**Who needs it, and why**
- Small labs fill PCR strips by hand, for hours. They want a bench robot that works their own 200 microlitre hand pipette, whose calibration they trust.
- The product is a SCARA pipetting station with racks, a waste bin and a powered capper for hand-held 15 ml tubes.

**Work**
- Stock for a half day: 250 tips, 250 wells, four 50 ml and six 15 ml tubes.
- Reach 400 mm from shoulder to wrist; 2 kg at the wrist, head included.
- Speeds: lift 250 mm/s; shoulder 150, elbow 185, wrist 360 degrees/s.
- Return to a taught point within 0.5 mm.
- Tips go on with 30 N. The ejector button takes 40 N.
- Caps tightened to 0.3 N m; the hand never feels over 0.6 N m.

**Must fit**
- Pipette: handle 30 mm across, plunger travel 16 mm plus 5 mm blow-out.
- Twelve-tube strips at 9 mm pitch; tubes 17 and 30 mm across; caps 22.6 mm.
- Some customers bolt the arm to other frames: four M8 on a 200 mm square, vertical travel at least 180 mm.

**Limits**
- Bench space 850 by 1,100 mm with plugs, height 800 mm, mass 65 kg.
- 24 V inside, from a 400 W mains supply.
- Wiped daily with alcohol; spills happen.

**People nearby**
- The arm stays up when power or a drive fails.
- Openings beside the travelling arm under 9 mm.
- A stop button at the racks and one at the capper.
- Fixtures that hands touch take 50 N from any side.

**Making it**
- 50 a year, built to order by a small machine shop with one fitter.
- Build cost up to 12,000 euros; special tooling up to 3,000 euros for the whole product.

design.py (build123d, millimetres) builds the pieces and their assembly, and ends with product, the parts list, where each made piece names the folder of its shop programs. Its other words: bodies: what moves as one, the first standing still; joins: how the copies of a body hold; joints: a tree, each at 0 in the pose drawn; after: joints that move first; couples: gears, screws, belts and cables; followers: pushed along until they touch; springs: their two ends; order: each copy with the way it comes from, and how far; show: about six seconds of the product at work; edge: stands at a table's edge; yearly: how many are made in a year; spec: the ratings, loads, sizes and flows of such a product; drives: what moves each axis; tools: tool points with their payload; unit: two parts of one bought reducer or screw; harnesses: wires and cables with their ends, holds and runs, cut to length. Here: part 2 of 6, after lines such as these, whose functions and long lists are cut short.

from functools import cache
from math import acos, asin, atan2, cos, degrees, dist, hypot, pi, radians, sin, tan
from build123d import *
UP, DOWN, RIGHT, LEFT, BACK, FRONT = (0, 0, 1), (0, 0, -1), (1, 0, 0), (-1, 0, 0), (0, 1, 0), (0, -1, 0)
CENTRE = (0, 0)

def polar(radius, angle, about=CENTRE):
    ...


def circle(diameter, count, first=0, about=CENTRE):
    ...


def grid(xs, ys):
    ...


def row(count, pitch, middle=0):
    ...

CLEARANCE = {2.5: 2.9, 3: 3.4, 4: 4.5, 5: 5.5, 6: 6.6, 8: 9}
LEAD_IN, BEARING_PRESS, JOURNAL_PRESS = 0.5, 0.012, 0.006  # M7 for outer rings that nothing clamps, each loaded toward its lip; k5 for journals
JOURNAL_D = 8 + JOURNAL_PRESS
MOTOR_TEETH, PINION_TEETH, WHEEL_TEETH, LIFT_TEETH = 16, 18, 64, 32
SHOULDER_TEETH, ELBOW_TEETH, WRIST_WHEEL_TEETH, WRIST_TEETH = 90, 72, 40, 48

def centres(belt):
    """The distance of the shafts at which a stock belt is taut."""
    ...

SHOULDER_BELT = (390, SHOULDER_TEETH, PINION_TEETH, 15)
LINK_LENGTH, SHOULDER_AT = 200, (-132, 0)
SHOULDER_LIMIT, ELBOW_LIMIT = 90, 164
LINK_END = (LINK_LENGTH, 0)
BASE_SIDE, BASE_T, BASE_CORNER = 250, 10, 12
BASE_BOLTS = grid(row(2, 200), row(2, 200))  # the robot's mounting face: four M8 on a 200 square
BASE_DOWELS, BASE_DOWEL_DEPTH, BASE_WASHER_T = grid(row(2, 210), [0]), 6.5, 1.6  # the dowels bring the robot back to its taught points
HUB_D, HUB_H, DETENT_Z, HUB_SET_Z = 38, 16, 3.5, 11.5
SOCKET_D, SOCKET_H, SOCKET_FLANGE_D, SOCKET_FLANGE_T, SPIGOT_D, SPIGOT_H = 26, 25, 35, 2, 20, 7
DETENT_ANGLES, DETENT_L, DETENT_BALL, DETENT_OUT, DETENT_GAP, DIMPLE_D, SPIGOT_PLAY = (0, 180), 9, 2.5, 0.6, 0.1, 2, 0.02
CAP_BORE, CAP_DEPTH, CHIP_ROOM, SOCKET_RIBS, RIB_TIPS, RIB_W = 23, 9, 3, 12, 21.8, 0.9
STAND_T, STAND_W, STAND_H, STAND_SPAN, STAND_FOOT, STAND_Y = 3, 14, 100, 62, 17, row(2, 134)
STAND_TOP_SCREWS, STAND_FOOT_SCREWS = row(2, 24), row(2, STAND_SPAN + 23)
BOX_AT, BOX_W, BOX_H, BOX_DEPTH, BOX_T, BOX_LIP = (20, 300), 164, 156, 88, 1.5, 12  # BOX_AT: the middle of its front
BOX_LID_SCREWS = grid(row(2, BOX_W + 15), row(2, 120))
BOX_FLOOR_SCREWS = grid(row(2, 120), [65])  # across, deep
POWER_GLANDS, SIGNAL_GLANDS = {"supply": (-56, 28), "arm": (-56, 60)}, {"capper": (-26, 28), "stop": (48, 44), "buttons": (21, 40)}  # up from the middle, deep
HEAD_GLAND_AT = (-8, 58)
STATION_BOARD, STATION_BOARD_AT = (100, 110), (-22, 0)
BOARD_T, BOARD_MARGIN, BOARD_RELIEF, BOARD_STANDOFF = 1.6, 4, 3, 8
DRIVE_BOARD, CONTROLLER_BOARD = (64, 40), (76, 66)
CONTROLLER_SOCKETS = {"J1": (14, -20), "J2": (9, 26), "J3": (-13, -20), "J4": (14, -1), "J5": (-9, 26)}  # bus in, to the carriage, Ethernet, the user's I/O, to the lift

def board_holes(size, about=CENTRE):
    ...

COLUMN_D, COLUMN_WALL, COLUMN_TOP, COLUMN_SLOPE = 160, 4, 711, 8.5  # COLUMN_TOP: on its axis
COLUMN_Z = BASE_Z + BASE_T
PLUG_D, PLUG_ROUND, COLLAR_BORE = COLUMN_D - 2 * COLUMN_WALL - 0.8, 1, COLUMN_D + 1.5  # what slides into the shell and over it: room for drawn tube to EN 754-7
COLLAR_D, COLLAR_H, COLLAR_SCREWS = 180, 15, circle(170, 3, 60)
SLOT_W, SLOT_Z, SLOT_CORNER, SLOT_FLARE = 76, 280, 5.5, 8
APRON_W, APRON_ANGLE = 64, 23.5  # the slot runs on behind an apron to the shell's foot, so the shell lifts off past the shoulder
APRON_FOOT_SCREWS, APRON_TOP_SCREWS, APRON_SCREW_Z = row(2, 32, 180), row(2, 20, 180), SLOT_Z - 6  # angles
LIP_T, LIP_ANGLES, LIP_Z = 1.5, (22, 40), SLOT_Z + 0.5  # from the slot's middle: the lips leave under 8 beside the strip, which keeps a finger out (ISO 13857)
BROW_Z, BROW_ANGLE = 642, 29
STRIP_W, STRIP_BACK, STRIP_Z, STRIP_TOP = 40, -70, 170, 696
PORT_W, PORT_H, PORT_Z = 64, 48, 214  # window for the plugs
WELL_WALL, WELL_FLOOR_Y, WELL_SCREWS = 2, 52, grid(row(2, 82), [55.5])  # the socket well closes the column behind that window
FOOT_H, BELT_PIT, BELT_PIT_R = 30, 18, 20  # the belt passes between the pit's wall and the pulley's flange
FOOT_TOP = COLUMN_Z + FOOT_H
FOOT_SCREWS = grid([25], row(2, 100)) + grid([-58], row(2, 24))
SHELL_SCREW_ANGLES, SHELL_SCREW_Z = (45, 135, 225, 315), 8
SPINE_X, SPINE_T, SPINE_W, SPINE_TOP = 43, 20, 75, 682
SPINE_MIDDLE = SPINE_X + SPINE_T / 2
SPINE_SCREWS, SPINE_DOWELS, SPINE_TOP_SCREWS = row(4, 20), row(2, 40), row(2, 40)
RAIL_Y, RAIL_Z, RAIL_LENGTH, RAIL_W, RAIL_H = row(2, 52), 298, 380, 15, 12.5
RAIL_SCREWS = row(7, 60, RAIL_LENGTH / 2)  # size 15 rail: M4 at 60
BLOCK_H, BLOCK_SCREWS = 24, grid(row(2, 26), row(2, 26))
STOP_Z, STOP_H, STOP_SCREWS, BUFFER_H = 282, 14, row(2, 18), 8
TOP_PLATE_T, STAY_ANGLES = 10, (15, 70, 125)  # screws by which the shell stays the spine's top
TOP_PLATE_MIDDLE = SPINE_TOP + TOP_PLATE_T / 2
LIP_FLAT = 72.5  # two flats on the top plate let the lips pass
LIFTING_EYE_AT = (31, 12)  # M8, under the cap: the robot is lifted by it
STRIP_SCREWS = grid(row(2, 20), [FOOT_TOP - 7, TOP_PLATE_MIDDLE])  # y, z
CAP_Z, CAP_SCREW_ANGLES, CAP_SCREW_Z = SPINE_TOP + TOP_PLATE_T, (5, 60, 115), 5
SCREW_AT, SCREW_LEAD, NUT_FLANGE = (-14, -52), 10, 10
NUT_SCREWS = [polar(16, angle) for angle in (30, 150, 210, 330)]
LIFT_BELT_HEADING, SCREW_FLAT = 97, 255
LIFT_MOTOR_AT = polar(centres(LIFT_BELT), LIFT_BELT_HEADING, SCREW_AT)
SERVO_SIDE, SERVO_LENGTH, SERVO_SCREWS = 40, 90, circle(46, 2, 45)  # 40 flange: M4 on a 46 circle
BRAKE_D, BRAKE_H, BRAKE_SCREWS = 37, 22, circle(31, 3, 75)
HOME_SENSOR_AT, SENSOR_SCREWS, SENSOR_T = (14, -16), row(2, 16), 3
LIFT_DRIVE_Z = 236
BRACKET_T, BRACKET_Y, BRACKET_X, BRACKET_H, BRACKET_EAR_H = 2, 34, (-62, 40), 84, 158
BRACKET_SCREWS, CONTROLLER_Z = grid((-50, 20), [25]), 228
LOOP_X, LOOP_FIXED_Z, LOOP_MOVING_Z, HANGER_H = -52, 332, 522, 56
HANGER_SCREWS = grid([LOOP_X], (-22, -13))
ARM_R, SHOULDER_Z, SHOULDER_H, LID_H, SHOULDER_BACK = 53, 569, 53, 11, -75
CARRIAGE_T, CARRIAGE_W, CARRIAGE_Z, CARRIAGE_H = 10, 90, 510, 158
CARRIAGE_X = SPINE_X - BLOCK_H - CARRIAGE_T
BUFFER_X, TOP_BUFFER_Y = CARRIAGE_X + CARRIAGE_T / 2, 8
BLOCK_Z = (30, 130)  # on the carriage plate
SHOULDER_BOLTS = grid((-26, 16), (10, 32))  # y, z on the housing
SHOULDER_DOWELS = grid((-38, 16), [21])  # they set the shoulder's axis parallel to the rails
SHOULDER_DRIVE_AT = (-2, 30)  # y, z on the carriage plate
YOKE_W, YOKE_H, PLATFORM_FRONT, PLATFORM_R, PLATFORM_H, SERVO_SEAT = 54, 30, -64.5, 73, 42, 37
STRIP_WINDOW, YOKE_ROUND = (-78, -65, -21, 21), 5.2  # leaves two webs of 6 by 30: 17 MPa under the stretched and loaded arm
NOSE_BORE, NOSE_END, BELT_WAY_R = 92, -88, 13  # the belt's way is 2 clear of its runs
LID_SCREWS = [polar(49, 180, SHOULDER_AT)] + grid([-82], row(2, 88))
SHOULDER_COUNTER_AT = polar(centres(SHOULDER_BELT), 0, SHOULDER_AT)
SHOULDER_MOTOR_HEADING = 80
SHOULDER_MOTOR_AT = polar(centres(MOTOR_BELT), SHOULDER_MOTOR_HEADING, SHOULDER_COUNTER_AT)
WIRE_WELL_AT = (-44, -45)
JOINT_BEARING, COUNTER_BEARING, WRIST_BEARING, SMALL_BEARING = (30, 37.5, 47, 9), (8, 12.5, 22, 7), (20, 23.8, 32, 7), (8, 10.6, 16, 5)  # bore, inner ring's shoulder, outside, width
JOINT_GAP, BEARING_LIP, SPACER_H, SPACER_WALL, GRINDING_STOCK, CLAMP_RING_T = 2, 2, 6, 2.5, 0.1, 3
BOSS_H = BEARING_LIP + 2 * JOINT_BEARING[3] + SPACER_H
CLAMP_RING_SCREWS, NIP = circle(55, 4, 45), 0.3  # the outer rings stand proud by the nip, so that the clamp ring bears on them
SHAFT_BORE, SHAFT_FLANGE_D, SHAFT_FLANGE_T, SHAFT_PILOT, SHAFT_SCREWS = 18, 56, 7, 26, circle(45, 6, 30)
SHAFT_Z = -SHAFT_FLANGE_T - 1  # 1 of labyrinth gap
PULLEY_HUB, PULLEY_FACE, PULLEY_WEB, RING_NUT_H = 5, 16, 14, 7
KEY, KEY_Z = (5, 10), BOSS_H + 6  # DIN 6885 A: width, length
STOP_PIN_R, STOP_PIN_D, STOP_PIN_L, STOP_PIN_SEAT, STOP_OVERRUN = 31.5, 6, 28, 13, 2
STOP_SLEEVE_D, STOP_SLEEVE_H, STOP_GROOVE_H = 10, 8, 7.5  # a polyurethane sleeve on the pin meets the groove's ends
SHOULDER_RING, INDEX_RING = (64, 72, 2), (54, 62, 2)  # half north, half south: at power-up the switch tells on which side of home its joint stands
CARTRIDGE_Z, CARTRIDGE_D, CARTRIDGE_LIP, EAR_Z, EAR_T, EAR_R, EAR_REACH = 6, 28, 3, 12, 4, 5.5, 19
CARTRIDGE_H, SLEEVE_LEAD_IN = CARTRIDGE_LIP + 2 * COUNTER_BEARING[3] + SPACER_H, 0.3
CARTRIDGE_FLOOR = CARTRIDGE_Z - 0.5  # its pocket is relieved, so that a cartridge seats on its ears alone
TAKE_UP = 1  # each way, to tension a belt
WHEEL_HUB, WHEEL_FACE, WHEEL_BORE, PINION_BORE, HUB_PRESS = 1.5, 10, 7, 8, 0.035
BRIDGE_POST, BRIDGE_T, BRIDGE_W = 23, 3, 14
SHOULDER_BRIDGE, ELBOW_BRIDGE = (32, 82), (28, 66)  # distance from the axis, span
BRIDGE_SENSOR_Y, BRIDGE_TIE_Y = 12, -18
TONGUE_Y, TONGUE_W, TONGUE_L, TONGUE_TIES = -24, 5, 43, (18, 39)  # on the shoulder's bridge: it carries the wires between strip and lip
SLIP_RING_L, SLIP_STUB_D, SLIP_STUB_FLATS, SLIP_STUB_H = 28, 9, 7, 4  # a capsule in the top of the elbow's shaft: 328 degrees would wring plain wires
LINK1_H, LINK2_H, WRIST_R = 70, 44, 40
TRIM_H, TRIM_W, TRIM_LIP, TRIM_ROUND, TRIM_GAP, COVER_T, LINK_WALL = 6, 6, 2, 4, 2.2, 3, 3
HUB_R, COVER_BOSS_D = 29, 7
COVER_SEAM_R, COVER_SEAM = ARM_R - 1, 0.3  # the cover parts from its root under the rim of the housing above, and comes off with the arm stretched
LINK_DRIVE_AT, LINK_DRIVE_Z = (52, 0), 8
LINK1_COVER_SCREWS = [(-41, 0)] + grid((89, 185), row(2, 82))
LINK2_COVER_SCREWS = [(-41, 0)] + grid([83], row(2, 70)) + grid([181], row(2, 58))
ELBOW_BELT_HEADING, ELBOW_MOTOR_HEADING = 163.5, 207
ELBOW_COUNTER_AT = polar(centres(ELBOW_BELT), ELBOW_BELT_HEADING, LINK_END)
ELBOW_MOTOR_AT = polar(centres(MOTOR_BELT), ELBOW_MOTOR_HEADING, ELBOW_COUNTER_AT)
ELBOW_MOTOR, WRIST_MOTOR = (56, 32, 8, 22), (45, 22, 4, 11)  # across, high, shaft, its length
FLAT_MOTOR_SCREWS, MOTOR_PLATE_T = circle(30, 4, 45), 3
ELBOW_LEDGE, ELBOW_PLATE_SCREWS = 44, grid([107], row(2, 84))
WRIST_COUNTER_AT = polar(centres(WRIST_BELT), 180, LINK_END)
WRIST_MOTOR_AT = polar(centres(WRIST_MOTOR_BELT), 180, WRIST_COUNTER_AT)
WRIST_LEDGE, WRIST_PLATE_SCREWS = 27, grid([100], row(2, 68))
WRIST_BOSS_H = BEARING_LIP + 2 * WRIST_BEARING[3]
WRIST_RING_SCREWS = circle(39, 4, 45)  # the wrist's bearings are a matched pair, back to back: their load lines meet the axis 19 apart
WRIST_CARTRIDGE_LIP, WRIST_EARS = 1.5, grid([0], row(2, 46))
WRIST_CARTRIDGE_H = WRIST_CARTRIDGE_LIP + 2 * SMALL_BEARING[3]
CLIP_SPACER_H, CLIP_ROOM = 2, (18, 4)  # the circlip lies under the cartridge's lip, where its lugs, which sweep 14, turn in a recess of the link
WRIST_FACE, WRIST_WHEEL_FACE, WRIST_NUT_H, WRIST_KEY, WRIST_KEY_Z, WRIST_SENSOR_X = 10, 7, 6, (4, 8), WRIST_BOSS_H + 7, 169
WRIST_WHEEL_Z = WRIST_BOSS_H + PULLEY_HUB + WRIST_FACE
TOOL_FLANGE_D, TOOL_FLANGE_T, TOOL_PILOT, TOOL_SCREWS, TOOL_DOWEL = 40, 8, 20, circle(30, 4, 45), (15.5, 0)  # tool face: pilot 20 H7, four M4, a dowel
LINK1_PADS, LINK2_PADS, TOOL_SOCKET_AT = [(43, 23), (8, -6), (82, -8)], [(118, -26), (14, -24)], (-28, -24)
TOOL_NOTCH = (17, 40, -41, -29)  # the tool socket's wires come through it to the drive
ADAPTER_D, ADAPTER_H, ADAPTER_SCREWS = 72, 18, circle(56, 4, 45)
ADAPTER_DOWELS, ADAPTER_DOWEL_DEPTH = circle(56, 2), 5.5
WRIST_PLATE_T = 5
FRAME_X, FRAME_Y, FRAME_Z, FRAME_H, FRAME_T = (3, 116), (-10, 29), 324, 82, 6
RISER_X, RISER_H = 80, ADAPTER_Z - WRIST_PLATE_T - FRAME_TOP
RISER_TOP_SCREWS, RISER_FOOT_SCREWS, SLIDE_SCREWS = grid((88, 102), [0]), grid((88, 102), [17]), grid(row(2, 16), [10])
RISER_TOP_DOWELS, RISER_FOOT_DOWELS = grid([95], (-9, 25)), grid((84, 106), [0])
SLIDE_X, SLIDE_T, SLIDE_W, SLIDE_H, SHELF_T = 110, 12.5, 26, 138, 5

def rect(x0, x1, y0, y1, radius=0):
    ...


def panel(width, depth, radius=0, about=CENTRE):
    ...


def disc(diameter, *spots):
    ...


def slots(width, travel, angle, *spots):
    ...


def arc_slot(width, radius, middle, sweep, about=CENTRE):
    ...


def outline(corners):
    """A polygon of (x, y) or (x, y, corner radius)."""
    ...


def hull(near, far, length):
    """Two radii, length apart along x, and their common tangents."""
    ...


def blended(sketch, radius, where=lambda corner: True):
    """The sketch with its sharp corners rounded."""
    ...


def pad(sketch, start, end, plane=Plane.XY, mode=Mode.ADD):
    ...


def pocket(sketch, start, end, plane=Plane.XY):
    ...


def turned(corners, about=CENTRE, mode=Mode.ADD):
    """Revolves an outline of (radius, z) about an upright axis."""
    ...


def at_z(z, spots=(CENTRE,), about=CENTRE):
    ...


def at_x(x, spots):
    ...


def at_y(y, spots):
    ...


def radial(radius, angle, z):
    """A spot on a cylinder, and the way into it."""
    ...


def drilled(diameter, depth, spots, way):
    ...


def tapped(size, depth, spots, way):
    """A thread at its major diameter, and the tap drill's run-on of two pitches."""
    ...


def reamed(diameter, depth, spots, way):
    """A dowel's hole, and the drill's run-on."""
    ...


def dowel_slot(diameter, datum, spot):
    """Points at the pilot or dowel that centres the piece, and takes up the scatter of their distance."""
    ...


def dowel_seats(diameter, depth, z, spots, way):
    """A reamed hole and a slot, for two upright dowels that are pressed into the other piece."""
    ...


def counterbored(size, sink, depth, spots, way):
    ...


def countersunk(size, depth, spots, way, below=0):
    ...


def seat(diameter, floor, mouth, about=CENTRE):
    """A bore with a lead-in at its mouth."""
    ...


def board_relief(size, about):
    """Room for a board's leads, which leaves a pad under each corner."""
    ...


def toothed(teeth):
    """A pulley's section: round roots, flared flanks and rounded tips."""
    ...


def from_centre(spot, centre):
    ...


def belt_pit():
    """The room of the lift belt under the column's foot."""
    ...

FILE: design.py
def socket_blank():
    rim, spigot, top = SOCKET_D / 2, SPIGOT_D / 2 - SPIGOT_PLAY, SOCKET_H + SPIGOT_H
    with BuildPart() as part:
        turned([(0, 0), (rim - 0.5, 0), (rim, 0.5), (rim, SOCKET_H), (spigot, SOCKET_H), (spigot, top - LEAD_IN), (spigot - LEAD_IN, top), (0, top)])
        pad(disc(SOCKET_FLANGE_D), SOCKET_H - SOCKET_FLANGE_T, SOCKET_H)
        turned([(0, 0), (CAP_BORE / 2 + LEAD_IN, 0), (RIB_TIPS / 2, 2), (RIB_TIPS / 2, CAP_DEPTH + CHIP_ROOM), (0, CAP_DEPTH + CHIP_ROOM)], mode=Mode.SUBTRACT)
        drilled(11, top, at_z(0), UP)
        for angle in DETENT_ANGLES:
            drilled(DIMPLE_D, 1.5, *radial(spigot, angle, SOCKET_H + DETENT_Z))
    return part.part


def ribbed_bore():
    rib = outline([(RIB_TIPS / 2 - 0.15, 0), (CAP_BORE / 2, -RIB_W / 2), (CAP_BORE / 2, RIB_W / 2)])
    with BuildSketch() as sketch:
        Circle(CAP_BORE / 2)
        with PolarLocations(0, SOCKET_RIBS, 180 / SOCKET_RIBS):
            add(rib, mode=Mode.SUBTRACT)
    return sketch.sketch


@cache
def make_capper_socket():
    """The operator holds a tube up to it. Its ribs drive the cap by their flanks, without a push; the cap is free along them, and comes down with the tube."""
    with BuildPart() as part:
        add(socket_blank())
        pocket(ribbed_bore(), 0, CAP_DEPTH)
    return part.part


# ================================================================ Supply stand and control box
def folded(corners, thickness):
    """The section of a strip with square bends, from the corners of its middle line; the inside radius is one thickness."""
    with BuildSketch() as sketch:
        with BuildLine() as middle:
            FilletPolyline(*corners, radius=1.5 * thickness)
        trace(middle.line, thickness)
    return sketch.sketch


def stand_line():
    leg, toe, low, high = (STAND_SPAN - STAND_T) / 2, STAND_SPAN / 2 + STAND_FOOT, STAND_T / 2, STAND_H - STAND_T / 2
    return [(-toe, low), (-leg, low), (-leg, high), (leg, high), (leg, low), (toe, low)]


@cache
def make_supply_stand():
    with BuildPart() as part:
        pad(folded(stand_line(), STAND_T), -STAND_W / 2, STAND_W / 2, Plane.XZ)
        drilled(CLEARANCE[3], STAND_T, at_z(STAND_H, grid(STAND_TOP_SCREWS, [0])), DOWN)
        drilled(CLEARANCE[4], STAND_T, at_z(0, grid(STAND_FOOT_SCREWS, [0])), UP)
    return part.part


@cache
def make_control_box():
    """A tray that lies on its front; +y is down when it stands on the deck."""
    side, end, floor, rim = (BOX_W - BOX_T) / 2, (BOX_H - BOX_T) / 2, BOX_T / 2, BOX_DEPTH - BOX_T / 2
    lip, flat_x, flat_y = BOX_W / 2 + BOX_LIP, BOX_W / 2 - 2 * BOX_T, BOX_H / 2 - 2 * BOX_T
    with BuildPart() as part:
        pad(folded([(-lip, rim), (-side, rim), (-side, floor), (side, floor), (side, rim), (lip, rim)], BOX_T), -flat_y, flat_y, Plane.XZ)
        pad(folded([(-end, BOX_DEPTH), (-end, floor), (end, floor), (end, BOX_DEPTH)], BOX_T), -flat_x, flat_x, Plane.YZ)
        drilled(4.2, BOX_T, at_z(BOX_DEPTH, BOX_LID_SCREWS), DOWN)  # for M3 clinch nuts
        drilled(4.2, BOX_T, at_z(0, board_holes(STATION_BOARD, STATION_BOARD_AT)), UP)  # for M3 clinch standoffs
        drilled(CLEARANCE[4], BOX_T, at_y(BOX_H / 2, BOX_FLOOR_SCREWS), FRONT)
        for diameter, spots in ((12.2, SIGNAL_GLANDS.values()), (16.2, POWER_GLANDS.values()), (20.2, [HEAD_GLAND_AT])):  # M12, M16 and M20 glands
            drilled(diameter, BOX_T, at_x(BOX_W / 2, [(-up, deep) for up, deep in spots]), LEFT)
    return part.part


@cache
def make_box_lid():
    with BuildPart() as part:
        pad(rect(*row(2, BOX_W + 2 * BOX_LIP), -BOX_H / 2 - 4, BOX_H / 2 - 0.5, 2), 0, BOX_T)
        drilled(CLEARANCE[3], BOX_T, at_z(0, BOX_LID_SCREWS), UP)
        pocket(slots(3, 24, 90, *grid(row(9, 10), row(2, 100))), 0, BOX_T)  # vents
    return part.part


# ================================================================ Column
@cache
def make_base_plate():
    with BuildPart() as part:
        pad(panel(BASE_SIDE, BASE_SIDE, BASE_CORNER) - belt_pit(), 0, BASE_T)
        drilled(CLEARANCE[8], BASE_T, at_z(0, BASE_BOLTS), UP)
        countersunk(6, BASE_T, at_z(0, FOOT_SCREWS), UP)
        countersunk(4, BASE_T, at_z(0, COLLAR_SCREWS), UP)
        dowel_seats(6, BASE_DOWEL_DEPTH, 0, BASE_DOWELS, UP)
    return part.part


@cache
def make_collar():
    bore, rim = COLLAR_BORE / 2, COLLAR_D / 2
    with BuildPart() as part:
        turned([(bore, 0), (rim, 0), (rim, COLLAR_H, 4), (bore + LEAD_IN, COLLAR_H), (bore, COLLAR_H - LEAD_IN)])
        tapped(4, 8, at_z(0, COLLAR_SCREWS), UP)
    return part.part


def ear_screws(about, heading):
    return circle(2 * EAR_REACH, 2, heading, about)


@cache
def make_column_foot():
    with BuildPart() as part:
        pad(disc(PLUG_D), 0, FOOT_H)
        pocket(rect(-COLUMN_D, STRIP_BACK, -COLUMN_D, COLUMN_D), STRIP_Z - COLUMN_Z, FOOT_H)
        fillet(part.edges().group_by(Axis.Z)[-1], PLUG_ROUND)  # leads the shell on
        pocket(belt_pit(), 0, BELT_PIT)
        pocket(slots(30.4, 2 * TAKE_UP, LIFT_BELT_HEADING, LIFT_MOTOR_AT), 0, FOOT_H)
        pocket(Pos(*LIFT_MOTOR_AT) * slots(CLEARANCE[4], 2 * TAKE_UP, LIFT_BELT_HEADING, *SERVO_SCREWS), 0, FOOT_H)
        seat(CARTRIDGE_D + 0.05, 0, FOOT_H, SCREW_AT)
        tapped(4, FOOT_H - BELT_PIT - 4, at_z(FOOT_H, ear_screws(SCREW_AT, 0) + BRACKET_SCREWS), DOWN)
        counterbored(6, 12, FOOT_H, at_z(0, grid([SPINE_MIDDLE], SPINE_SCREWS)), UP)
        dowel_seats(4, 9, FOOT_H, grid([SPINE_MIDDLE], SPINE_DOWELS), DOWN)
        tapped(6, 12, at_z(0, FOOT_SCREWS), UP)
        tapped(3, 7, at_z(FOOT_H, WELL_SCREWS), DOWN)
        tapped(3, 7, at_x(STRIP_BACK, [(y, z - COLUMN_Z) for y, z in STRIP_SCREWS[::2]]), RIGHT)
        for angle in SHELL_SCREW_ANGLES:
            tapped(4, 10, *radial(PLUG_D / 2, angle, SHELL_SCREW_Z))
        for angle in APRON_FOOT_SCREWS:
            tapped(3, 6, *radial(PLUG_D / 2, angle, SHELL_SCREW_Z))
    return part.part


def slope(height):
    """The plane of the column's top, which meets its axis at height."""
    return Plane((0, 0, height), z_dir=(-tan(radians(COLUMN_SLOPE)), 0, 1))


SHELL_SINK = 0.2  # heads lie this far under the round wall


def shell_slot():
    """Open at both ends; its upper corners are rounded into the slope."""
    side, sill, top = SLOT_W / 2, SLOT_Z - COLUMN_Z, COLUMN_TOP - COLUMN_Z
    brink = top - COLUMN_D / 2 * cos(asin(SLOT_W / COLUMN_D)) * tan(radians(COLUMN_SLOPE))
    half = [(APRON_W / 2, -8, 5.5), (APRON_W / 2, sill, 0), (side, sill, SLOT_CORNER), (side, brink, SLOT_FLARE), (side + 14, brink + 5, 5.5), (side + 14, top + 10, 5.5)]
    return outline(half + [(-y, z, radius) for y, z, radius in half[::-1]])


def shell_port():
    return panel(PORT_W, PORT_H, 5.5, (0, PORT_Z - COLUMN_Z))


@cache
def make_column_shell():
    height = COLUMN_TOP - COLUMN_Z
    with BuildPart() as part:
        pad(Rot(Z=180) * (disc(COLUMN_D) - disc(COLUMN_D - 2 * COLUMN_WALL)), 0, height + 20)
        split(bisect_by=slope(height), keep=Keep.BOTTOM)
        pocket(shell_slot(), -COLUMN_D, 0, Plane.YZ)
        pocket(shell_port(), -COLUMN_D, 0, Plane.XZ)
        for angle in SHELL_SCREW_ANGLES:
            countersunk(4, COLUMN_WALL + 1, *radial(COLUMN_D / 2, angle, SHELL_SCREW_Z), below=SHELL_SINK)
        for angle in CAP_SCREW_ANGLES:
            countersunk(3, COLUMN_WALL + 1, *radial(COLUMN_D / 2, angle, CAP_Z + CAP_SCREW_Z - COLUMN_Z), below=SHELL_SINK)
        for angle in STAY_ANGLES:
            countersunk(4, COLUMN_WALL + 1, *radial(COLUMN_D / 2, angle, TOP_PLATE_MIDDLE - COLUMN_Z), below=SHELL_SINK)
    return part.part


WELL_EAR_T = 3


@cache
def make_socket_well():
    """Stands on the foot. The controller's bus, Ethernet and I/O sockets come through its floor."""
    middle = PORT_Z - FOOT_TOP
    width, height, floor = PORT_W + 4 * WELL_WALL, 2 * middle, -WELL_FLOOR_Y
    with BuildPart() as part:
        pad(panel(width, height, 0, (0, middle)), -COLUMN_D / 2, floor, Plane.XZ)
        pocket(panel(width - 2 * WELL_WALL, height - 2 * WELL_WALL, 4, (0, middle)), -COLUMN_D / 2, floor - WELL_WALL, Plane.XZ)
        for ref, size in (("J1", (22, 20)), ("J3", (23, 19)), ("J4", (23, 14))):
            x, y = CONTROLLER_SOCKETS[ref]
            pocket(panel(*size, 1, (-x, CONTROLLER_Z - FOOT_TOP + y)), floor - WELL_WALL, floor, Plane.XZ)
        for x, y in WELL_SCREWS:
            pad(rect(x - 5.5, x + 5.5, WELL_FLOOR_Y, y + 4.5), 0, WELL_EAR_T)
        drilled(CLEARANCE[3], WELL_EAR_T, at_z(0, WELL_SCREWS), UP)
        pad(disc(PLUG_D - 0.4), 0, height, mode=Mode.INTERSECT)
    return part.part


def behind_strip(gap=0):
    return disc(PLUG_D) & rect(STRIP_BACK + gap, COLUMN_D, -COLUMN_D, COLUMN_D)


def strip_section():
    return disc(PLUG_D) & rect(-COLUMN_D, STRIP_BACK, -STRIP_W / 2, STRIP_W / 2)


@cache
def make_slot_strip():
    with BuildPart() as part:
        pad(strip_section(), 0, STRIP_TOP - STRIP_Z)
        countersunk(3, 8, at_x(-PLUG_D / 2, [(y, z - STRIP_Z) for y, z in STRIP_SCREWS]), RIGHT, below=1.3)
        for angle in APRON_TOP_SCREWS:
            tapped(3, 7, *radial(PLUG_D / 2, angle, APRON_SCREW_Z - STRIP_Z))
    return part.part


# Rolled sheet: inner radius, thickness, and the angles between which it lies
LIP_ROLL = (COLUMN_D / 2 - COLUMN_WALL - LIP_T, LIP_T, *LIP_ANGLES)
BROW_ROLL = (COLUMN_D / 2 - COLUMN_WALL, LIP_T, *row(2, 2 * BROW_ANGLE, 180))
APRON_ROLL = (PLUG_D / 2, COLUMN_WALL, *row(2, 2 * APRON_ANGLE, 180))


def rolled(radius, thickness, start, end):
    return (disc(2 * (radius + thickness)) - disc(2 * radius)) & outline([CENTRE, polar(2 * radius, start), polar(2 * radius, end)])


@cache
def make_slot_lip():
    """Bonded inside the shell, with a lap of 13."""
    with BuildPart() as part:
        pad(rolled(*LIP_ROLL), 0, CAP_Z - LIP_Z)
    return part.part


@cache
def make_slot_brow():
    """Bonded on both lips, it closes the slot above the shoulder and ties the shell's edges."""
    with BuildPart() as part:
        pad(rolled(*BROW_ROLL), 0, STRIP_TOP - BROW_Z)
    return part.part


@cache
def make_slot_apron():
    with BuildPart() as part:
        pad(rolled(*APRON_ROLL), 0, SLOT_Z - COLUMN_Z)
        for angle, z in grid(APRON_FOOT_SCREWS, [SHELL_SCREW_Z]) + grid(APRON_TOP_SCREWS, [APRON_SCREW_Z - COLUMN_Z]):
            countersunk(3, COLUMN_WALL + 1, *radial(PLUG_D / 2 + COLUMN_WALL, angle, z), below=SHELL_SINK)
    return part.part


@cache
def make_spine():
    height, rails = SPINE_TOP - FOOT_TOP, RAIL_Z - FOOT_TOP
    with BuildPart() as part:
        pad(rect(0, SPINE_T, -SPINE_W / 2, SPINE_W / 2), 0, height)
        pad(rect(-1.5, 0, RAIL_Y[0] + RAIL_W / 2, RAIL_Y[1] - RAIL_W / 2), rails, height)  # the rails lie against this land
        pocket(board_relief(DRIVE_BOARD, (0, LIFT_DRIVE_Z - FOOT_TOP)), 0, BOARD_RELIEF, Plane.YZ)
        tapped(3, 6, at_x(0, board_holes(DRIVE_BOARD, (0, LIFT_DRIVE_Z - FOOT_TOP))), RIGHT)
        tapped(4, 11, at_x(0, grid(RAIL_Y, [rails + z for z in RAIL_SCREWS]) + grid(STOP_SCREWS, [STOP_Z + STOP_H / 2 - FOOT_TOP])), RIGHT)
        tapped(6, 14, at_z(0, grid([SPINE_T / 2], SPINE_SCREWS)), UP)
        reamed(4, 8, at_z(0, grid([SPINE_T / 2], SPINE_DOWELS)), UP)
        tapped(6, 12, at_z(height, grid([SPINE_T / 2], SPINE_TOP_SCREWS)), DOWN)
    return part.part


STOP_REACH = SPINE_X - BUFFER_X + 6


@cache
def make_stop_block():
    with BuildPart() as part:
        pad(rect(-STOP_REACH, 0, -15, 15, 1), 0, STOP_H)
        counterbored(4, 8, STOP_REACH, at_x(-STOP_REACH, grid(STOP_SCREWS, [STOP_H / 2])), RIGHT)
        tapped(4, 8, [(BUFFER_X - SPINE_X, 0, STOP_H)], DOWN)
    return part.part


def top_plate_plan():
    beyond = rect(LIP_FLAT, COLUMN_D, -COLUMN_D, COLUMN_D)
    return behind_strip() - [Rot(Z=angle) * beyond for angle in row(2, sum(LIP_ANGLES), 180)]


@cache
def make_top_plate():
    with BuildPart() as part:
        pad(top_plate_plan(), 0, TOP_PLATE_T)
        fillet(part.edges().group_by(Axis.Z)[-1], PLUG_ROUND)  # leads the shell on
        pocket(rect(-52, -4, -22, 44, 12), 0, TOP_PLATE_T)
        seat(COUNTER_BEARING[2] - BEARING_PRESS, COUNTER_BEARING[3], 0, SCREW_AT)  # its lip takes the screw's upward thrust
        drilled(18, TOP_PLATE_T, at_z(0, [SCREW_AT]), UP)
        countersunk(3, TOP_PLATE_T, at_z(TOP_PLATE_T, BRAKE_SCREWS, SCREW_AT), DOWN)
        countersunk(6, TOP_PLATE_T, at_z(TOP_PLATE_T, grid([SPINE_MIDDLE], SPINE_TOP_SCREWS)), DOWN)
        tapped(3, TOP_PLATE_T, at_z(0, grid([0], SENSOR_SCREWS), HOME_SENSOR_AT), UP)
        tapped(4, TOP_PLATE_T, [(BUFFER_X, TOP_BUFFER_Y, 0)], UP)
        tapped(8, TOP_PLATE_T, at_z(0, [LIFTING_EYE_AT]), UP)
        tapped(3, 7, at_x(STRIP_BACK, [(y, z - SPINE_TOP) for y, z in STRIP_SCREWS[1::2]]), RIGHT)
        for angle in STAY_ANGLES:
            tapped(4, 10, *radial(PLUG_D / 2, angle, TOP_PLATE_T / 2))
    return part.part


def cap_blank():
    with BuildPart() as part:
        pad(behind_strip(gap=0.5), 0, 31)
        for start, depth in ((-50, 8), (0, 15)):  # hollowed in two steps under the slope
            pocket(blended(disc(128) & rect(start, COLUMN_D, -COLUMN_D, COLUMN_D), 8.5), 0, depth)
    return part.part


@cache
def make_top_cap():
    with BuildPart() as part:
        add(cap_blank())
        split(bisect_by=slope(COLUMN_TOP - CAP_Z), keep=Keep.BOTTOM)
        for angle in CAP_SCREW_ANGLES:
            tapped(3, 7, *radial(PLUG_D / 2, angle, CAP_SCREW_Z))
    return part.part


def tie_slots(spot, angle, width=2.2):
    """Two slots for a cable tie, beside a bundle that runs at angle."""
    return slots(width, 3, angle, *circle(7, 2, angle + 90, spot))


BRACKET_FOOT, HANGER_FOOT, LOOP_SEAT_W = 14, 26, 20


@cache
def make_board_bracket():
    """Carries the controller, and on its ear the fixed end of the rolling loop. y = 0 is the wall's inner face."""
    middle = BRACKET_T / 2
    with BuildPart() as part:
        pad(folded([(-BRACKET_FOOT, middle), (middle, middle), (middle, BRACKET_EAR_H)], BRACKET_T), *BRACKET_X, Plane.YZ)
        pocket(rect(LOOP_X + LOOP_SEAT_W / 2, COLUMN_D, BRACKET_H, 2 * BRACKET_EAR_H, 6), -BRACKET_T, 0, Plane.XZ)
        pocket(tie_slots((LOOP_X, LOOP_FIXED_Z - FOOT_TOP), 90), -BRACKET_T, 0, Plane.XZ)
        drilled(4.2, BRACKET_T, at_y(0, board_holes(CONTROLLER_BOARD, (0, CONTROLLER_Z - FOOT_TOP))), BACK)  # for M3 clinch standoffs
        drilled(CLEARANCE[4], BRACKET_T, at_z(0, BRACKET_SCREWS, (0, -BRACKET_Y)), UP)
    return part.part


@cache
def make_loop_hanger():
    middle = -BRACKET_T / 2
    with BuildPart() as part:
        pad(folded([(HANGER_FOOT, middle), (middle, middle), (middle, -HANGER_H)], BRACKET_T), *row(2, LOOP_SEAT_W), Plane.YZ)
        pocket(tie_slots((0, LOOP_MOVING_Z - SHOULDER_Z), 90), 0, BRACKET_T, Plane.XZ)
        drilled(CLEARANCE[3], BRACKET_T, at_z(0, HANGER_SCREWS, (-LOOP_X, BRACKET_Y)), DOWN)
    return part.part


# ================================================================ Carriage and shoulder
CARRIAGE_BLOCK_SCREWS = [(y + dy, z + dz) for y, z in grid(RAIL_Y, BLOCK_Z) for dy, dz in BLOCK_SCREWS]


@cache
def make_carriage_plate():
    dowels = [(y, SHOULDER_Z - CARRIAGE_Z + z) for y, z in SHOULDER_DOWELS]
    with BuildPart() as part:
        pad(rect(-CARRIAGE_W / 2, CARRIAGE_W / 2, 0, CARRIAGE_H, 3), 0, CARRIAGE_T, Plane.YZ)
        pocket(board_relief(DRIVE_BOARD, SHOULDER_DRIVE_AT), 0, BOARD_RELIEF, Plane.YZ)
        counterbored(4, 6.5, CARRIAGE_T, at_x(0, CARRIAGE_BLOCK_SCREWS), RIGHT)
        tapped(3, 6, at_x(0, board_holes(DRIVE_BOARD, SHOULDER_DRIVE_AT)), RIGHT)
        drilled(CLEARANCE[6], CARRIAGE_T, at_x(0, [(y, SHOULDER_Z - CARRIAGE_Z + z) for y, z in SHOULDER_BOLTS]), RIGHT)
        drilled(4, CARRIAGE_T, at_x(0, dowels[:1]), RIGHT)  # reamed
        pocket(dowel_slot(4, *dowels), 0, CARRIAGE_T, Plane.YZ)
        drilled(4.1, 2, [(CARRIAGE_T / 2, HOME_SENSOR_AT[1], CARRIAGE_H)], DOWN)  # home magnet
    return part.part


def bridge_posts(bridge, heading, about):
    reach, span = bridge
    return circle(span, 2, heading + 90, polar(reach, heading, about))


def joint_housing(about, heading, limit):
    """The seat of a joint's bearings, and under it the groove whose ends stop the lower link's pin."""
    pocket(disc(68, about), BOSS_H - NIP, BOSS_H)
    seat(JOINT_BEARING[2], BEARING_LIP, BOSS_H - NIP, about)
    drilled(42, BEARING_LIP, at_z(0, [about]), UP)
    tapped(3, 7, at_z(BOSS_H - NIP, CLAMP_RING_SCREWS, about), DOWN)
    pocket(arc_slot(STOP_SLEEVE_D + 0.6, STOP_PIN_R, heading, 2 * (limit + STOP_OVERRUN), about), 0, STOP_GROOVE_H)


def shoulder_nose():
    nose = disc(2 * ARM_R, SHOULDER_AT) + rect(SHOULDER_AT[0], SHOULDER_BACK, -ARM_R, ARM_R)
    return blended(nose, 8)


def nose_room():
    side = NOSE_BORE / 2
    return disc(NOSE_BORE, SHOULDER_AT) + outline([(SHOULDER_AT[0], -side), (NOSE_END, -side, 5.5), (NOSE_END, side, 5.5), (SHOULDER_AT[0], side)])


def belt_way():
    return Pos(*SHOULDER_AT) * hull(NOSE_BORE / 2, BELT_WAY_R, centres(SHOULDER_BELT))


def cartridge_ears(extra=0):
    ear = hull(CARTRIDGE_D / 2 + extra, EAR_R + extra, EAR_REACH)
    return ear + Rot(Z=180) * ear


@cache
def make_shoulder_housing():
    """The nose, a yoke that passes both sides of the slot strip, and the platform that rides inside the column."""
    platform = disc(2 * PLATFORM_R) & rect(PLATFORM_FRONT, CARRIAGE_X, -COLUMN_D, COLUMN_D)
    plan = shoulder_nose() + rect(SHOULDER_BACK - 1, -50, -YOKE_W / 2, YOKE_W / 2) + platform
    with BuildPart() as part:
        pad(blended(plan, YOKE_ROUND), 0, SHOULDER_H)
        pocket(rect(STRIP_BACK, COLUMN_D, -COLUMN_D, COLUMN_D), PLATFORM_H, SHOULDER_H)
        pocket(belt_way(), YOKE_H, SHOULDER_H)
        pocket(nose_room(), BOSS_H, SHOULDER_H)
        pocket(arc_slot(12, 39, 180, 230, SHOULDER_AT), EAR_Z, BOSS_H)
        pocket(rect(*STRIP_WINDOW, YOKE_ROUND), 0, SHOULDER_H)
        joint_housing(SHOULDER_AT, 0, SHOULDER_LIMIT)
        tapped(3, 7, at_z(BOSS_H, bridge_posts(SHOULDER_BRIDGE, 0, SHOULDER_AT)), DOWN)
        tapped(2.5, 6, at_z(SHOULDER_H, LID_SCREWS), DOWN)
        # countershaft
        pocket(Pos(*SHOULDER_COUNTER_AT) * cartridge_ears(extra=2.5), EAR_Z, SHOULDER_H)
        pocket(slots(CARTRIDGE_D + 0.4, 2 * TAKE_UP, 0, SHOULDER_COUNTER_AT), CARTRIDGE_FLOOR, EAR_Z)
        tapped(4, EAR_Z, at_z(0, ear_screws(SHOULDER_COUNTER_AT, 0)), UP)
        # the servo hangs in a corner cut from underneath
        pocket(rect(SHOULDER_MOTOR_AT[0] - 22, COLUMN_D, SHOULDER_MOTOR_AT[1] - 22, COLUMN_D, 5.5), 0, SERVO_SEAT)
        pocket(slots(30.4, 2 * TAKE_UP, SHOULDER_MOTOR_HEADING, SHOULDER_MOTOR_AT), 0, PLATFORM_H)
        pocket(Pos(*SHOULDER_MOTOR_AT) * slots(CLEARANCE[4], 2 * TAKE_UP, SHOULDER_MOTOR_HEADING, *SERVO_SCREWS), 0, PLATFORM_H)
        # ball nut, wires and carriage
        seat(24.6, PLATFORM_H, 0, SCREW_AT)  # the nut finds the screw's line before it is tightened
        tapped(4, 12, at_z(0, NUT_SCREWS, SCREW_AT), UP)
        drilled(13, PLATFORM_H, at_z(0, [WIRE_WELL_AT]), UP)
        tapped(3, 7, at_z(0, HANGER_SCREWS), UP)
        tapped(6, 12, at_x(CARRIAGE_X, SHOULDER_BOLTS), LEFT)
        reamed(4, 8, at_x(CARRIAGE_X, SHOULDER_DOWELS), LEFT)
    return part.part


@cache
def make_shoulder_lid():
    plan = shoulder_nose() - rect(*STRIP_WINDOW, YOKE_ROUND)
    with BuildPart() as part:
        pad(plan, 0, LID_H)
        chamfer(part.edges().group_by(Axis.Z)[-1], 0.8)
        pocket(nose_room() + belt_way(), 0, LID_H - 2.5)
        counterbored(2.5, 4, LID_H, at_z(LID_H, LID_SCREWS), DOWN)
    return part.part


# ================================================================ Pieces of the joints
def keyway(key, radius, z):
    width, length = key
    pocket(slots(width, length - width, 90, (0, z)), radius - 0.6 * width, radius + 1, Plane.YZ)

@cache
def make_joint_shaft():
    bore, pilot, rim, journal = SHAFT_BORE / 2, SHAFT_PILOT / 2 - 0.015, SHAFT_FLANGE_D / 2, JOINT_BEARING[0] / 2
    shoulder, thread = BEARING_LIP - SHAFT_Z, BOSS_H + PULLEY_WEB - SHAFT_Z
    top, tight = thread + RING_NUT_H + 1, journal + JOURNAL_PRESS / 2
    with BuildPart() as part:
        turned([(bore + 1, -3), (pilot - LEAD_IN, -3), (pilot, LEAD_IN - 3), (pilot, 0), (rim, 0), (rim, SHAFT_FLANGE_T), (17.5, SHAFT_FLANGE_T), (17.5, shoulder),
                (tight, shoulder), (tight, thread - 2.5), (journal - 1.2, thread - 2.5), (journal - 1.2, thread + 0.5), (journal, thread + 0.5),
                (journal, top - 1), (journal - 1, top), (bore + 1.5, top), (bore, top - 1.5), (bore, -2)])  # ends in M30 x 1.5
        counterbored(4, 4.2, SHAFT_FLANGE_T, at_z(SHAFT_FLANGE_T, SHAFT_SCREWS), DOWN)
        keyway(KEY, journal, KEY_Z - SHAFT_Z)
    return part.part


def spacer(bearing, stock=0):
    with BuildPart() as part:
        pad(disc(bearing[2] - 0.2) - disc(bearing[2] - 2 * SPACER_WALL), -stock, SPACER_H + stock)
    return part.part


@cache
def make_joint_spacer():
    return spacer(JOINT_BEARING)


@cache
def make_cartridge_spacer():
    return spacer(COUNTER_BEARING)


def sleeve(bearing, stock=0):
    """Its rim lies 0.5 inside the spacer, and keeps it near the axis until the shaft comes."""
    bore, face, rim = bearing[0] / 2 + 0.1, bearing[1] / 2 - 0.75, bearing[2] / 2 - SPACER_WALL - 0.5
    with BuildPart() as part:
        pad(disc(2 * face), -stock, SPACER_H + stock)
        pad(disc(2 * rim), 1, SPACER_H - 1)
        pocket(disc(2 * bore), -stock, SPACER_H + stock)
    return part.part


@cache
def make_joint_sleeve():
    """Between the inner rings. It is ground with its spacer to one length within 0.002, so the ring nut's 10 kN clamp the pulley through it, for 25 N m,
    and the balls keep the preload of their matched pair."""
    return sleeve(JOINT_BEARING)


@cache
def make_cartridge_sleeve():
    """Between the inner rings, and as long as its spacer. When the shaft is pressed in, it leads the force past the balls to an anvil under the lower ring."""
    with BuildPart() as part:
        add(sleeve(COUNTER_BEARING))
        chamfer(part.edges().filter_by(GeomType.CIRCLE).group_by(SortBy.RADIUS)[0], SLEEVE_LEAD_IN)
    return part.part


def clamp_ring(bearing, screws):
    with BuildPart() as part:
        pad(disc(bearing[2] + 17) - disc(bearing[2] - 4), 0, CLAMP_RING_T)
        countersunk(3, CLAMP_RING_T, at_z(CLAMP_RING_T, screws), DOWN)
    return part.part


@cache
def make_joint_clamp_ring():
    return clamp_ring(JOINT_BEARING, CLAMP_RING_SCREWS)


@cache
def make_wrist_clamp_ring():
    return clamp_ring(WRIST_BEARING, WRIST_RING_SCREWS)


def keyway_top(bearing, key):
    return bearing[0] / 2 + 0.4 * key[0] + 0.3


def output_pulley(teeth, face, bearing, key, ring=None):
    top = PULLEY_HUB + face
    with BuildPart() as part:
        pad(disc(bearing[1] + 3.2), 0.5, PULLEY_HUB)
        pad(disc(bearing[1] - 0.8), 0, 0.5)  # bears on the inner ring only
        pad(toothed(teeth), PULLEY_HUB, top)
        seat(bearing[0] + 0.04, top, 0)
        if ring:
            drilled(46, top - PULLEY_WEB, at_z(top), DOWN)  # the ring nut lies in here
            drilled(ring[1] + 0.2, ring[2], at_z(top), DOWN)
        pocket(rect(0, keyway_top(bearing, key), -key[0] / 2, key[0] / 2), 0, top)
    return part.part


@cache
def make_shoulder_pulley():
    return output_pulley(SHOULDER_TEETH, PULLEY_FACE, JOINT_BEARING, KEY, SHOULDER_RING)


@cache
def make_elbow_pulley():
    return output_pulley(ELBOW_TEETH, PULLEY_FACE, JOINT_BEARING, KEY, INDEX_RING)


@cache
def make_wrist_pulley():
    return output_pulley(WRIST_TEETH, WRIST_FACE, WRIST_BEARING, WRIST_KEY)


@cache
def make_cartridge():
    ears = EAR_Z - CARTRIDGE_Z
    with BuildPart() as part:
        pad(disc(CARTRIDGE_D), 0, CARTRIDGE_H)
        pad(cartridge_ears() - slots(CLEARANCE[4], 2 * TAKE_UP, 0, *ear_screws(CENTRE, 0)), ears, ears + EAR_T)
        seat(COUNTER_BEARING[2] - BEARING_PRESS, CARTRIDGE_LIP, CARTRIDGE_H)
        drilled(18, CARTRIDGE_LIP, at_z(0), UP)
    return part.part


@cache
def make_wrist_cartridge():
    with BuildPart() as part:
        pad(panel(22, 58, 5) - slots(CLEARANCE[3], 2 * TAKE_UP, 0, *WRIST_EARS), 0, 3)
        pad(disc(21), 3, WRIST_CARTRIDGE_H)
        seat(SMALL_BEARING[2] - BEARING_PRESS, WRIST_CARTRIDGE_LIP, WRIST_CARTRIDGE_H)
        drilled(14, WRIST_CARTRIDGE_LIP, at_z(0), UP)
    return part.part


def countershaft(journal, shoulder, rise, face, stub):
    """z = 0 lies on the upper bearing. The pinion and the wheel above it are pressed on, H7/u6."""
    end, radius, top = -journal - 2.5, JOURNAL_D / 2, rise + face + stub
    pinion, wheel = (PINION_BORE + HUB_PRESS) / 2, (WHEEL_BORE + HUB_PRESS) / 2
    with BuildPart() as part:
        turned([(0, end), (3.6, end), (radius, end + 0.4), (radius, -journal - 0.9), (3.8, -journal - 0.9), (3.8, -journal), (radius, -journal), (radius, 0),  # DIN 471 groove
                (shoulder / 2, 0), (shoulder / 2, rise - 1), (10, rise - 1), (10, rise), (pinion, rise), (pinion, rise + face - LEAD_IN), (wheel, rise + face),
                (wheel, top - LEAD_IN), (wheel - LEAD_IN, top), (0, top)])
    return part.part


COUNTER_RISE = BOSS_H + PULLEY_HUB - CARTRIDGE_Z - CARTRIDGE_H
WRIST_COUNTER_RISE = WRIST_BOSS_H + PULLEY_HUB - LINK_DRIVE_Z - WRIST_CARTRIDGE_H


@cache
def make_countershaft():
    return countershaft(CARTRIDGE_H - CARTRIDGE_LIP, 12, COUNTER_RISE, PULLEY_FACE, WHEEL_FACE)


@cache
def make_wrist_countershaft():
    return countershaft(WRIST_CARTRIDGE_H - WRIST_CARTRIDGE_LIP + CLIP_SPACER_H, 10, WRIST_COUNTER_RISE, WRIST_FACE, WRIST_WHEEL_FACE)


@cache
def make_clip_spacer():
    with BuildPart() as part:
        pad(disc(SMALL_BEARING[1] - 0.2) - disc(SMALL_BEARING[0] + 0.1), 0, CLIP_SPACER_H)
    return part.part


@cache
def make_counter_wheel():
    top = WHEEL_HUB + WHEEL_FACE
    with BuildPart() as part:
        pad(disc(20), 0, WHEEL_HUB)  # also the pinion's upper flange
        pad(toothed(WHEEL_TEETH), WHEEL_HUB, top)
        seat(WHEEL_BORE, top, 0)
        drilled(12, top, at_z(0, circle(2 * EAR_REACH, 6)), UP)  # the cartridge's screws are reached through these
    return part.part


@cache
def make_wrist_counter_wheel():
    with BuildPart() as part:
        pad(toothed(WRIST_WHEEL_TEETH), 0, WRIST_WHEEL_FACE)
        seat(WHEEL_BORE, WRIST_WHEEL_FACE, 0)
    return part.part


@cache
def make_wrist_spindle():
    """z = 0 is link 2's underside."""
    face, pilot, rim, journal = -1 - TOOL_FLANGE_T, TOOL_PILOT / 2 - 0.015, TOOL_FLANGE_D / 2, WRIST_BEARING[0] / 2
    thread, top, tight = WRIST_WHEEL_Z, WRIST_WHEEL_Z + WRIST_NUT_H + 1, journal + JOURNAL_PRESS / 2
    with BuildPart() as part:
        turned([(5, face - 3), (pilot - LEAD_IN, face - 3), (pilot, face - 3 + LEAD_IN), (pilot, face), (rim, face), (rim, -1), (11.5, -1), (11.5, BEARING_LIP),
                (tight, BEARING_LIP), (tight, thread - 1.5), (journal - 0.8, thread - 1.5), (journal - 0.8, thread + 0.5), (journal, thread + 0.5),
                (journal, top - 0.8), (journal - 0.8, top), (5, top)])  # ends in M20 x 1
        drilled(4, TOOL_FLANGE_T, at_z(face, TOOL_SCREWS), UP)  # M4
        reamed(3, 5, at_z(face, [TOOL_DOWEL]), UP)
        keyway(WRIST_KEY, journal, WRIST_KEY_Z)
    return part.part


def cable_bridge(bridge, arm):
    """Keeps the wires off the pulley, and carries the index switch."""
    span = bridge[1]
    with BuildPart() as part:
        pad(panel(BRIDGE_W, span + 8, 4) + arm - tie_slots((0, BRIDGE_TIE_Y), -30, BRIDGE_T), 0, BRIDGE_T)
        drilled(CLEARANCE[3], BRIDGE_T, at_z(0, grid([0], row(2, span))), UP)
        tapped(3, BRIDGE_T, at_z(0, grid([0], SENSOR_SCREWS), (0, BRIDGE_SENSOR_Y)), UP)
    return part.part


@cache
def make_shoulder_bridge():
    return cable_bridge(SHOULDER_BRIDGE, rect(0, TONGUE_L, *row(2, TONGUE_W, TONGUE_Y), 2))


@cache
def make_elbow_bridge():
    """Its fork holds the slip ring's stub by the flats."""
    axis = -ELBOW_BRIDGE[0]
    fork = rect(axis - 6, 0, -8, 8, 1) - rect(axis - 10, axis + 6, *row(2, SLIP_STUB_FLATS + 0.2), 1)
    return cable_bridge(ELBOW_BRIDGE, fork)


def motor_plate(motor, screws, heading):
    ends = [from_centre(screw, motor) for screw in screws]
    with BuildPart() as part:
        pad(disc(41) + rect(ends[0][0] - 8, ends[0][0] + 8, ends[0][1] - 6, ends[1][1] + 6, 4), 0, MOTOR_PLATE_T)
        drilled(16.3, MOTOR_PLATE_T, at_z(0), UP)
        countersunk(3, MOTOR_PLATE_T, at_z(MOTOR_PLATE_T, FLAT_MOTOR_SCREWS), DOWN)
        pocket(slots(CLEARANCE[4], 2 * TAKE_UP, heading, *ends), 0, MOTOR_PLATE_T)
    return part.part


@cache
def make_elbow_motor_plate():
    return motor_plate(ELBOW_MOTOR_AT, ELBOW_PLATE_SCREWS, ELBOW_MOTOR_HEADING)


@cache
def make_wrist_motor_plate():
    return motor_plate(WRIST_MOTOR_AT, WRIST_PLATE_SCREWS, 0)


# ================================================================ Links
def link_plan(end_radius, inset=0):
    return hull(ARM_R - inset, end_radius - inset, LINK_LENGTH)


def bay(end_radius, start, end, corner):
    """The room between a link's walls, from start to end along it."""
    return blended(link_plan(end_radius, LINK_WALL) & rect(start, end, -ARM_R, ARM_R), corner)


def link_root(end_radius, height, floor, cover_screws):
    """What both links have: the blank, the cover's bosses, the hub for the joint shaft and the stop pin's hole."""
    rim = height - TRIM_H
    pad(link_plan(end_radius), 0, rim)
    pad(disc(COVER_BOSS_D, *cover_screws), rim, height - COVER_T)
    tapped(3, 7, at_z(height - COVER_T, cover_screws), DOWN)
    for side in (1, -1):
        pocket(arc_slot(20, HUB_R + 10, side * 108, 88), floor, rim)
    seat(SHAFT_PILOT, rim - 4, rim)
    drilled(SHAFT_PILOT - 2, rim - LINK_DRIVE_Z, at_z(rim), DOWN)
    pocket(rect(0, 45, -7, 7), LINK_DRIVE_Z, rim)  # the wires leave the hub here
    tapped(4, 11, at_z(rim, SHAFT_SCREWS), DOWN)
    reamed(STOP_PIN_D - 0.02, STOP_PIN_SEAT, [(-STOP_PIN_R, 0, rim)], DOWN)


def link_drive_seat():
    pocket(board_relief(DRIVE_BOARD[::-1], LINK_DRIVE_AT), LINK_DRIVE_Z - 4, LINK_DRIVE_Z)
    tapped(3, 5.4, at_z(LINK_DRIVE_Z, board_holes(DRIVE_BOARD[::-1], LINK_DRIVE_AT)), DOWN)


@cache
def make_link_one_body():
    rim, corner = LINK1_H - TRIM_H, 6.5
    with BuildPart() as part:
        link_root(ARM_R, LINK1_H, 4, LINK1_COVER_SCREWS)
        pocket(bay(ARM_R, HUB_R + 1, 84, corner) + slots(ELBOW_MOTOR[0] + 2, 2 * TAKE_UP, ELBOW_MOTOR_HEADING, ELBOW_MOTOR_AT), LINK_DRIVE_Z, rim)  # drive and motor
        pocket(rect(60, 134, -36, 36, corner), EAR_Z, rim)
        pocket(bay(ARM_R, 118, 160, corner) + Pos(*ELBOW_COUNTER_AT) * Rot(Z=ELBOW_BELT_HEADING) * cartridge_ears(extra=2), EAR_Z, rim)  # countershaft
        pocket(slots(CARTRIDGE_D + 0.4, 2 * TAKE_UP, ELBOW_BELT_HEADING, ELBOW_COUNTER_AT), CARTRIDGE_FLOOR, EAR_Z)
        pocket(bay(ARM_R, 94, 140, corner), ELBOW_LEDGE, rim)  # ledges for the motor plate
        pocket(bay(ARM_R, 140, 180, corner) + rect(150, 215, -36, 36, corner) + bay(ARM_R, 190, 260, corner), BOSS_H, rim)  # pulley
        link_drive_seat()
        joint_housing(LINK_END, 180, ELBOW_LIMIT)
        tapped(4, 8.5, at_z(EAR_Z, ear_screws(ELBOW_COUNTER_AT, ELBOW_BELT_HEADING)), DOWN)
        tapped(4, 10, at_z(ELBOW_LEDGE, ELBOW_PLATE_SCREWS), DOWN)
        tapped(3, 7, at_z(BOSS_H, bridge_posts(ELBOW_BRIDGE, -90, LINK_END)), DOWN)
    return part.part


@cache
def make_link_two_body():
    rim, corner = LINK2_H - TRIM_H, 5.5
    with BuildPart() as part:
        link_root(WRIST_R, LINK2_H, LINK_WALL, LINK2_COVER_SCREWS)
        pocket(bay(WRIST_R, HUB_R + 1, 78, corner) + bay(WRIST_R, 110, 176, corner), LINK_DRIVE_Z, rim)  # drive, countershaft
        pocket(rect(60, 130, -28, 28, corner), LINK_DRIVE_Z, rim)
        pocket(slots(WRIST_MOTOR[0] + 3, 2 * TAKE_UP, 0, WRIST_MOTOR_AT), LINK_WALL, LINK_DRIVE_Z)
        pocket(bay(WRIST_R, 88, 130, corner), WRIST_LEDGE, rim)  # ledges for the motor plate
        pocket(rect(160, 210, -25, 25, corner) + bay(WRIST_R, 186, 260, corner), WRIST_BOSS_H, rim)  # pulley
        link_drive_seat()
        pocket(disc(49.6, LINK_END), WRIST_BOSS_H - NIP, WRIST_BOSS_H)
        seat(WRIST_BEARING[2], BEARING_LIP, WRIST_BOSS_H - NIP, LINK_END)
        drilled(28, BEARING_LIP, at_z(0, [LINK_END]), UP)
        drilled(*CLIP_ROOM, at_z(LINK_DRIVE_Z, [WRIST_COUNTER_AT]), DOWN)
        tapped(3, 7, at_z(WRIST_BOSS_H - NIP, WRIST_RING_SCREWS, LINK_END), DOWN)
        tapped(3, 5.8, at_z(LINK_DRIVE_Z, WRIST_EARS, WRIST_COUNTER_AT) + at_z(LINK_DRIVE_Z, grid([WRIST_SENSOR_X], SENSOR_SCREWS)), DOWN)
        tapped(4, 10, at_z(WRIST_LEDGE, WRIST_PLATE_SCREWS), DOWN)
        drilled(8, LINK_DRIVE_Z, at_z(0, [TOOL_SOCKET_AT]), UP)  # M8, for the tool socket
        pocket(rect(*TOOL_NOTCH), WRIST_LEDGE, rim)
    return part.part


def link_trim(end_radius):
    with BuildPart() as part:
        pad(link_plan(end_radius), 0, TRIM_H)
        fillet(part.edges().group_by(Axis.Z)[-1], TRIM_ROUND)
        pocket(link_plan(end_radius, TRIM_W), TRIM_H - COVER_T, TRIM_H)  # the cover traps the lip that is left
        pocket(link_plan(end_radius, TRIM_W + TRIM_LIP), 0, TRIM_H)
        pocket(rect(-ARM_R - 1, 0, -TRIM_GAP / 2, TRIM_GAP / 2), 0, TRIM_H)
    return part.part


@cache
def make_link_one_trim():
    return link_trim(ARM_R)


@cache
def make_link_two_trim():
    return link_trim(WRIST_R)


def link_cover(end_radius, screws):
    with BuildPart() as part:
        pad(blended(link_plan(end_radius, TRIM_W + 0.2) - disc(2 * COVER_SEAM_R), 0.5), 0, COVER_T)
        countersunk(3, COVER_T, at_z(COVER_T, screws[1:]), DOWN)
    return part.part


def root_cover(end_radius, screws):
    plan = link_plan(end_radius, TRIM_W + 0.2) & disc(2 * (COVER_SEAM_R - COVER_SEAM))
    with BuildPart() as part:
        pad(plan - disc(SHAFT_FLANGE_D + 1) - slots(STOP_PIN_D + 0.6, 10, 0, (5 - STOP_PIN_R, 0)), 0, COVER_T)
        countersunk(3, COVER_T, at_z(COVER_T, screws[:1]), DOWN)
    return part.part


@cache
def make_link_one_root_cover():
    return root_cover(ARM_R, LINK1_COVER_SCREWS)


@cache
def make_link_two_root_cover():
    return root_cover(WRIST_R, LINK2_COVER_SCREWS)


@cache
def make_link_one_cover():
    return link_cover(ARM_R, LINK1_COVER_SCREWS)


@cache
def make_link_two_cover():
    return link_cover(WRIST_R, LINK2_COVER_SCREWS)


# ================================================================ Boards
def bare_board(size):
    with BuildPart() as part:
        pad(panel(*size), 0, BOARD_T)
        drilled(3.2, BOARD_T, at_z(0, board_holes(size)), UP)
    return part.part


@cache
def make_servo_drive():
    return bare_board(DRIVE_BOARD)


@cache
def make_controller_board():
    with BuildPart() as part:
        add(bare_board(CONTROLLER_BOARD))
        drilled(3.2, BOARD_T, at_z(0, grid([-3.7], row(2, 11.4)), CONTROLLER_SOCKETS["J3"]), UP)  # pegs of the RJ45 jack
    return part.part


@cache
def make_station_board():
    return bare_board(STATION_BOARD)


# ================================================================ Head
@cache
def make_wrist_adapter():
    floor = ADAPTER_H - TOOL_FLANGE_T
    with BuildPart() as part:
        pad(disc(ADAPTER_D), 0, ADAPTER_H)
        seat(TOOL_FLANGE_D + 0.5, floor, ADAPTER_H)
        seat(TOOL_PILOT, 0, floor)
        counterbored(4, 5, floor, at_z(0, TOOL_SCREWS), UP)
        pocket(dowel_slot(3, CENTRE, TOOL_DOWEL), floor - ADAPTER_DOWEL_DEPTH, floor)
        tapped(4, 9, at_z(0, ADAPTER_SCREWS), UP)
        dowel_seats(3, ADAPTER_DOWEL_DEPTH, 0, ADAPTER_DOWELS, UP)
        drilled(INDEX_RING[1] + 0.2, INDEX_RING[2], at_z(ADAPTER_H), DOWN)  # index ring, read through the floor of link 2
    return part.part


@cache
def make_wrist_plate():
    plan = outline([(-36, -29, 3), (40, -29, 3), (60, -SLIDE_W / 2, 6), (SLIDE_X, -SLIDE_W / 2), (SLIDE_X, FRAME_Y[1], 1), (-36, FRAME_Y[1], 3)])
    with BuildPart() as part:
        pad(plan - disc(TOOL_PILOT), 0, WRIST_PLATE_T)
        drilled(CLEARANCE[4], WRIST_PLATE_T, at_z(0, ADAPTER_SCREWS + RISER_TOP_SCREWS), UP)
        drilled(3, WRIST_PLATE_T, at_z(0, ADAPTER_DOWELS + RISER_TOP_DOWELS), UP)  # reamed
    return part.part


@cache
def make_riser():
    with BuildPart() as part:
        pad(rect(RISER_X, SLIDE_X, -SLIDE_W / 2, FRAME_Y[1], 1), 0, RISER_H)
        tapped(4, 9, at_z(RISER_H, RISER_TOP_SCREWS), DOWN)
        counterbored(4, 6, RISER_H, at_z(RISER_H, RISER_FOOT_SCREWS), DOWN)
        drilled(CLEARANCE[4], SLIDE_X - RISER_X, at_x(RISER_X, SLIDE_SCREWS), RIGHT)
        dowel_seats(3, 5.5, RISER_H, RISER_TOP_DOWELS, DOWN)
        dowel_seats(3, 4.5, 0, RISER_FOOT_DOWELS, UP)
    return part.part
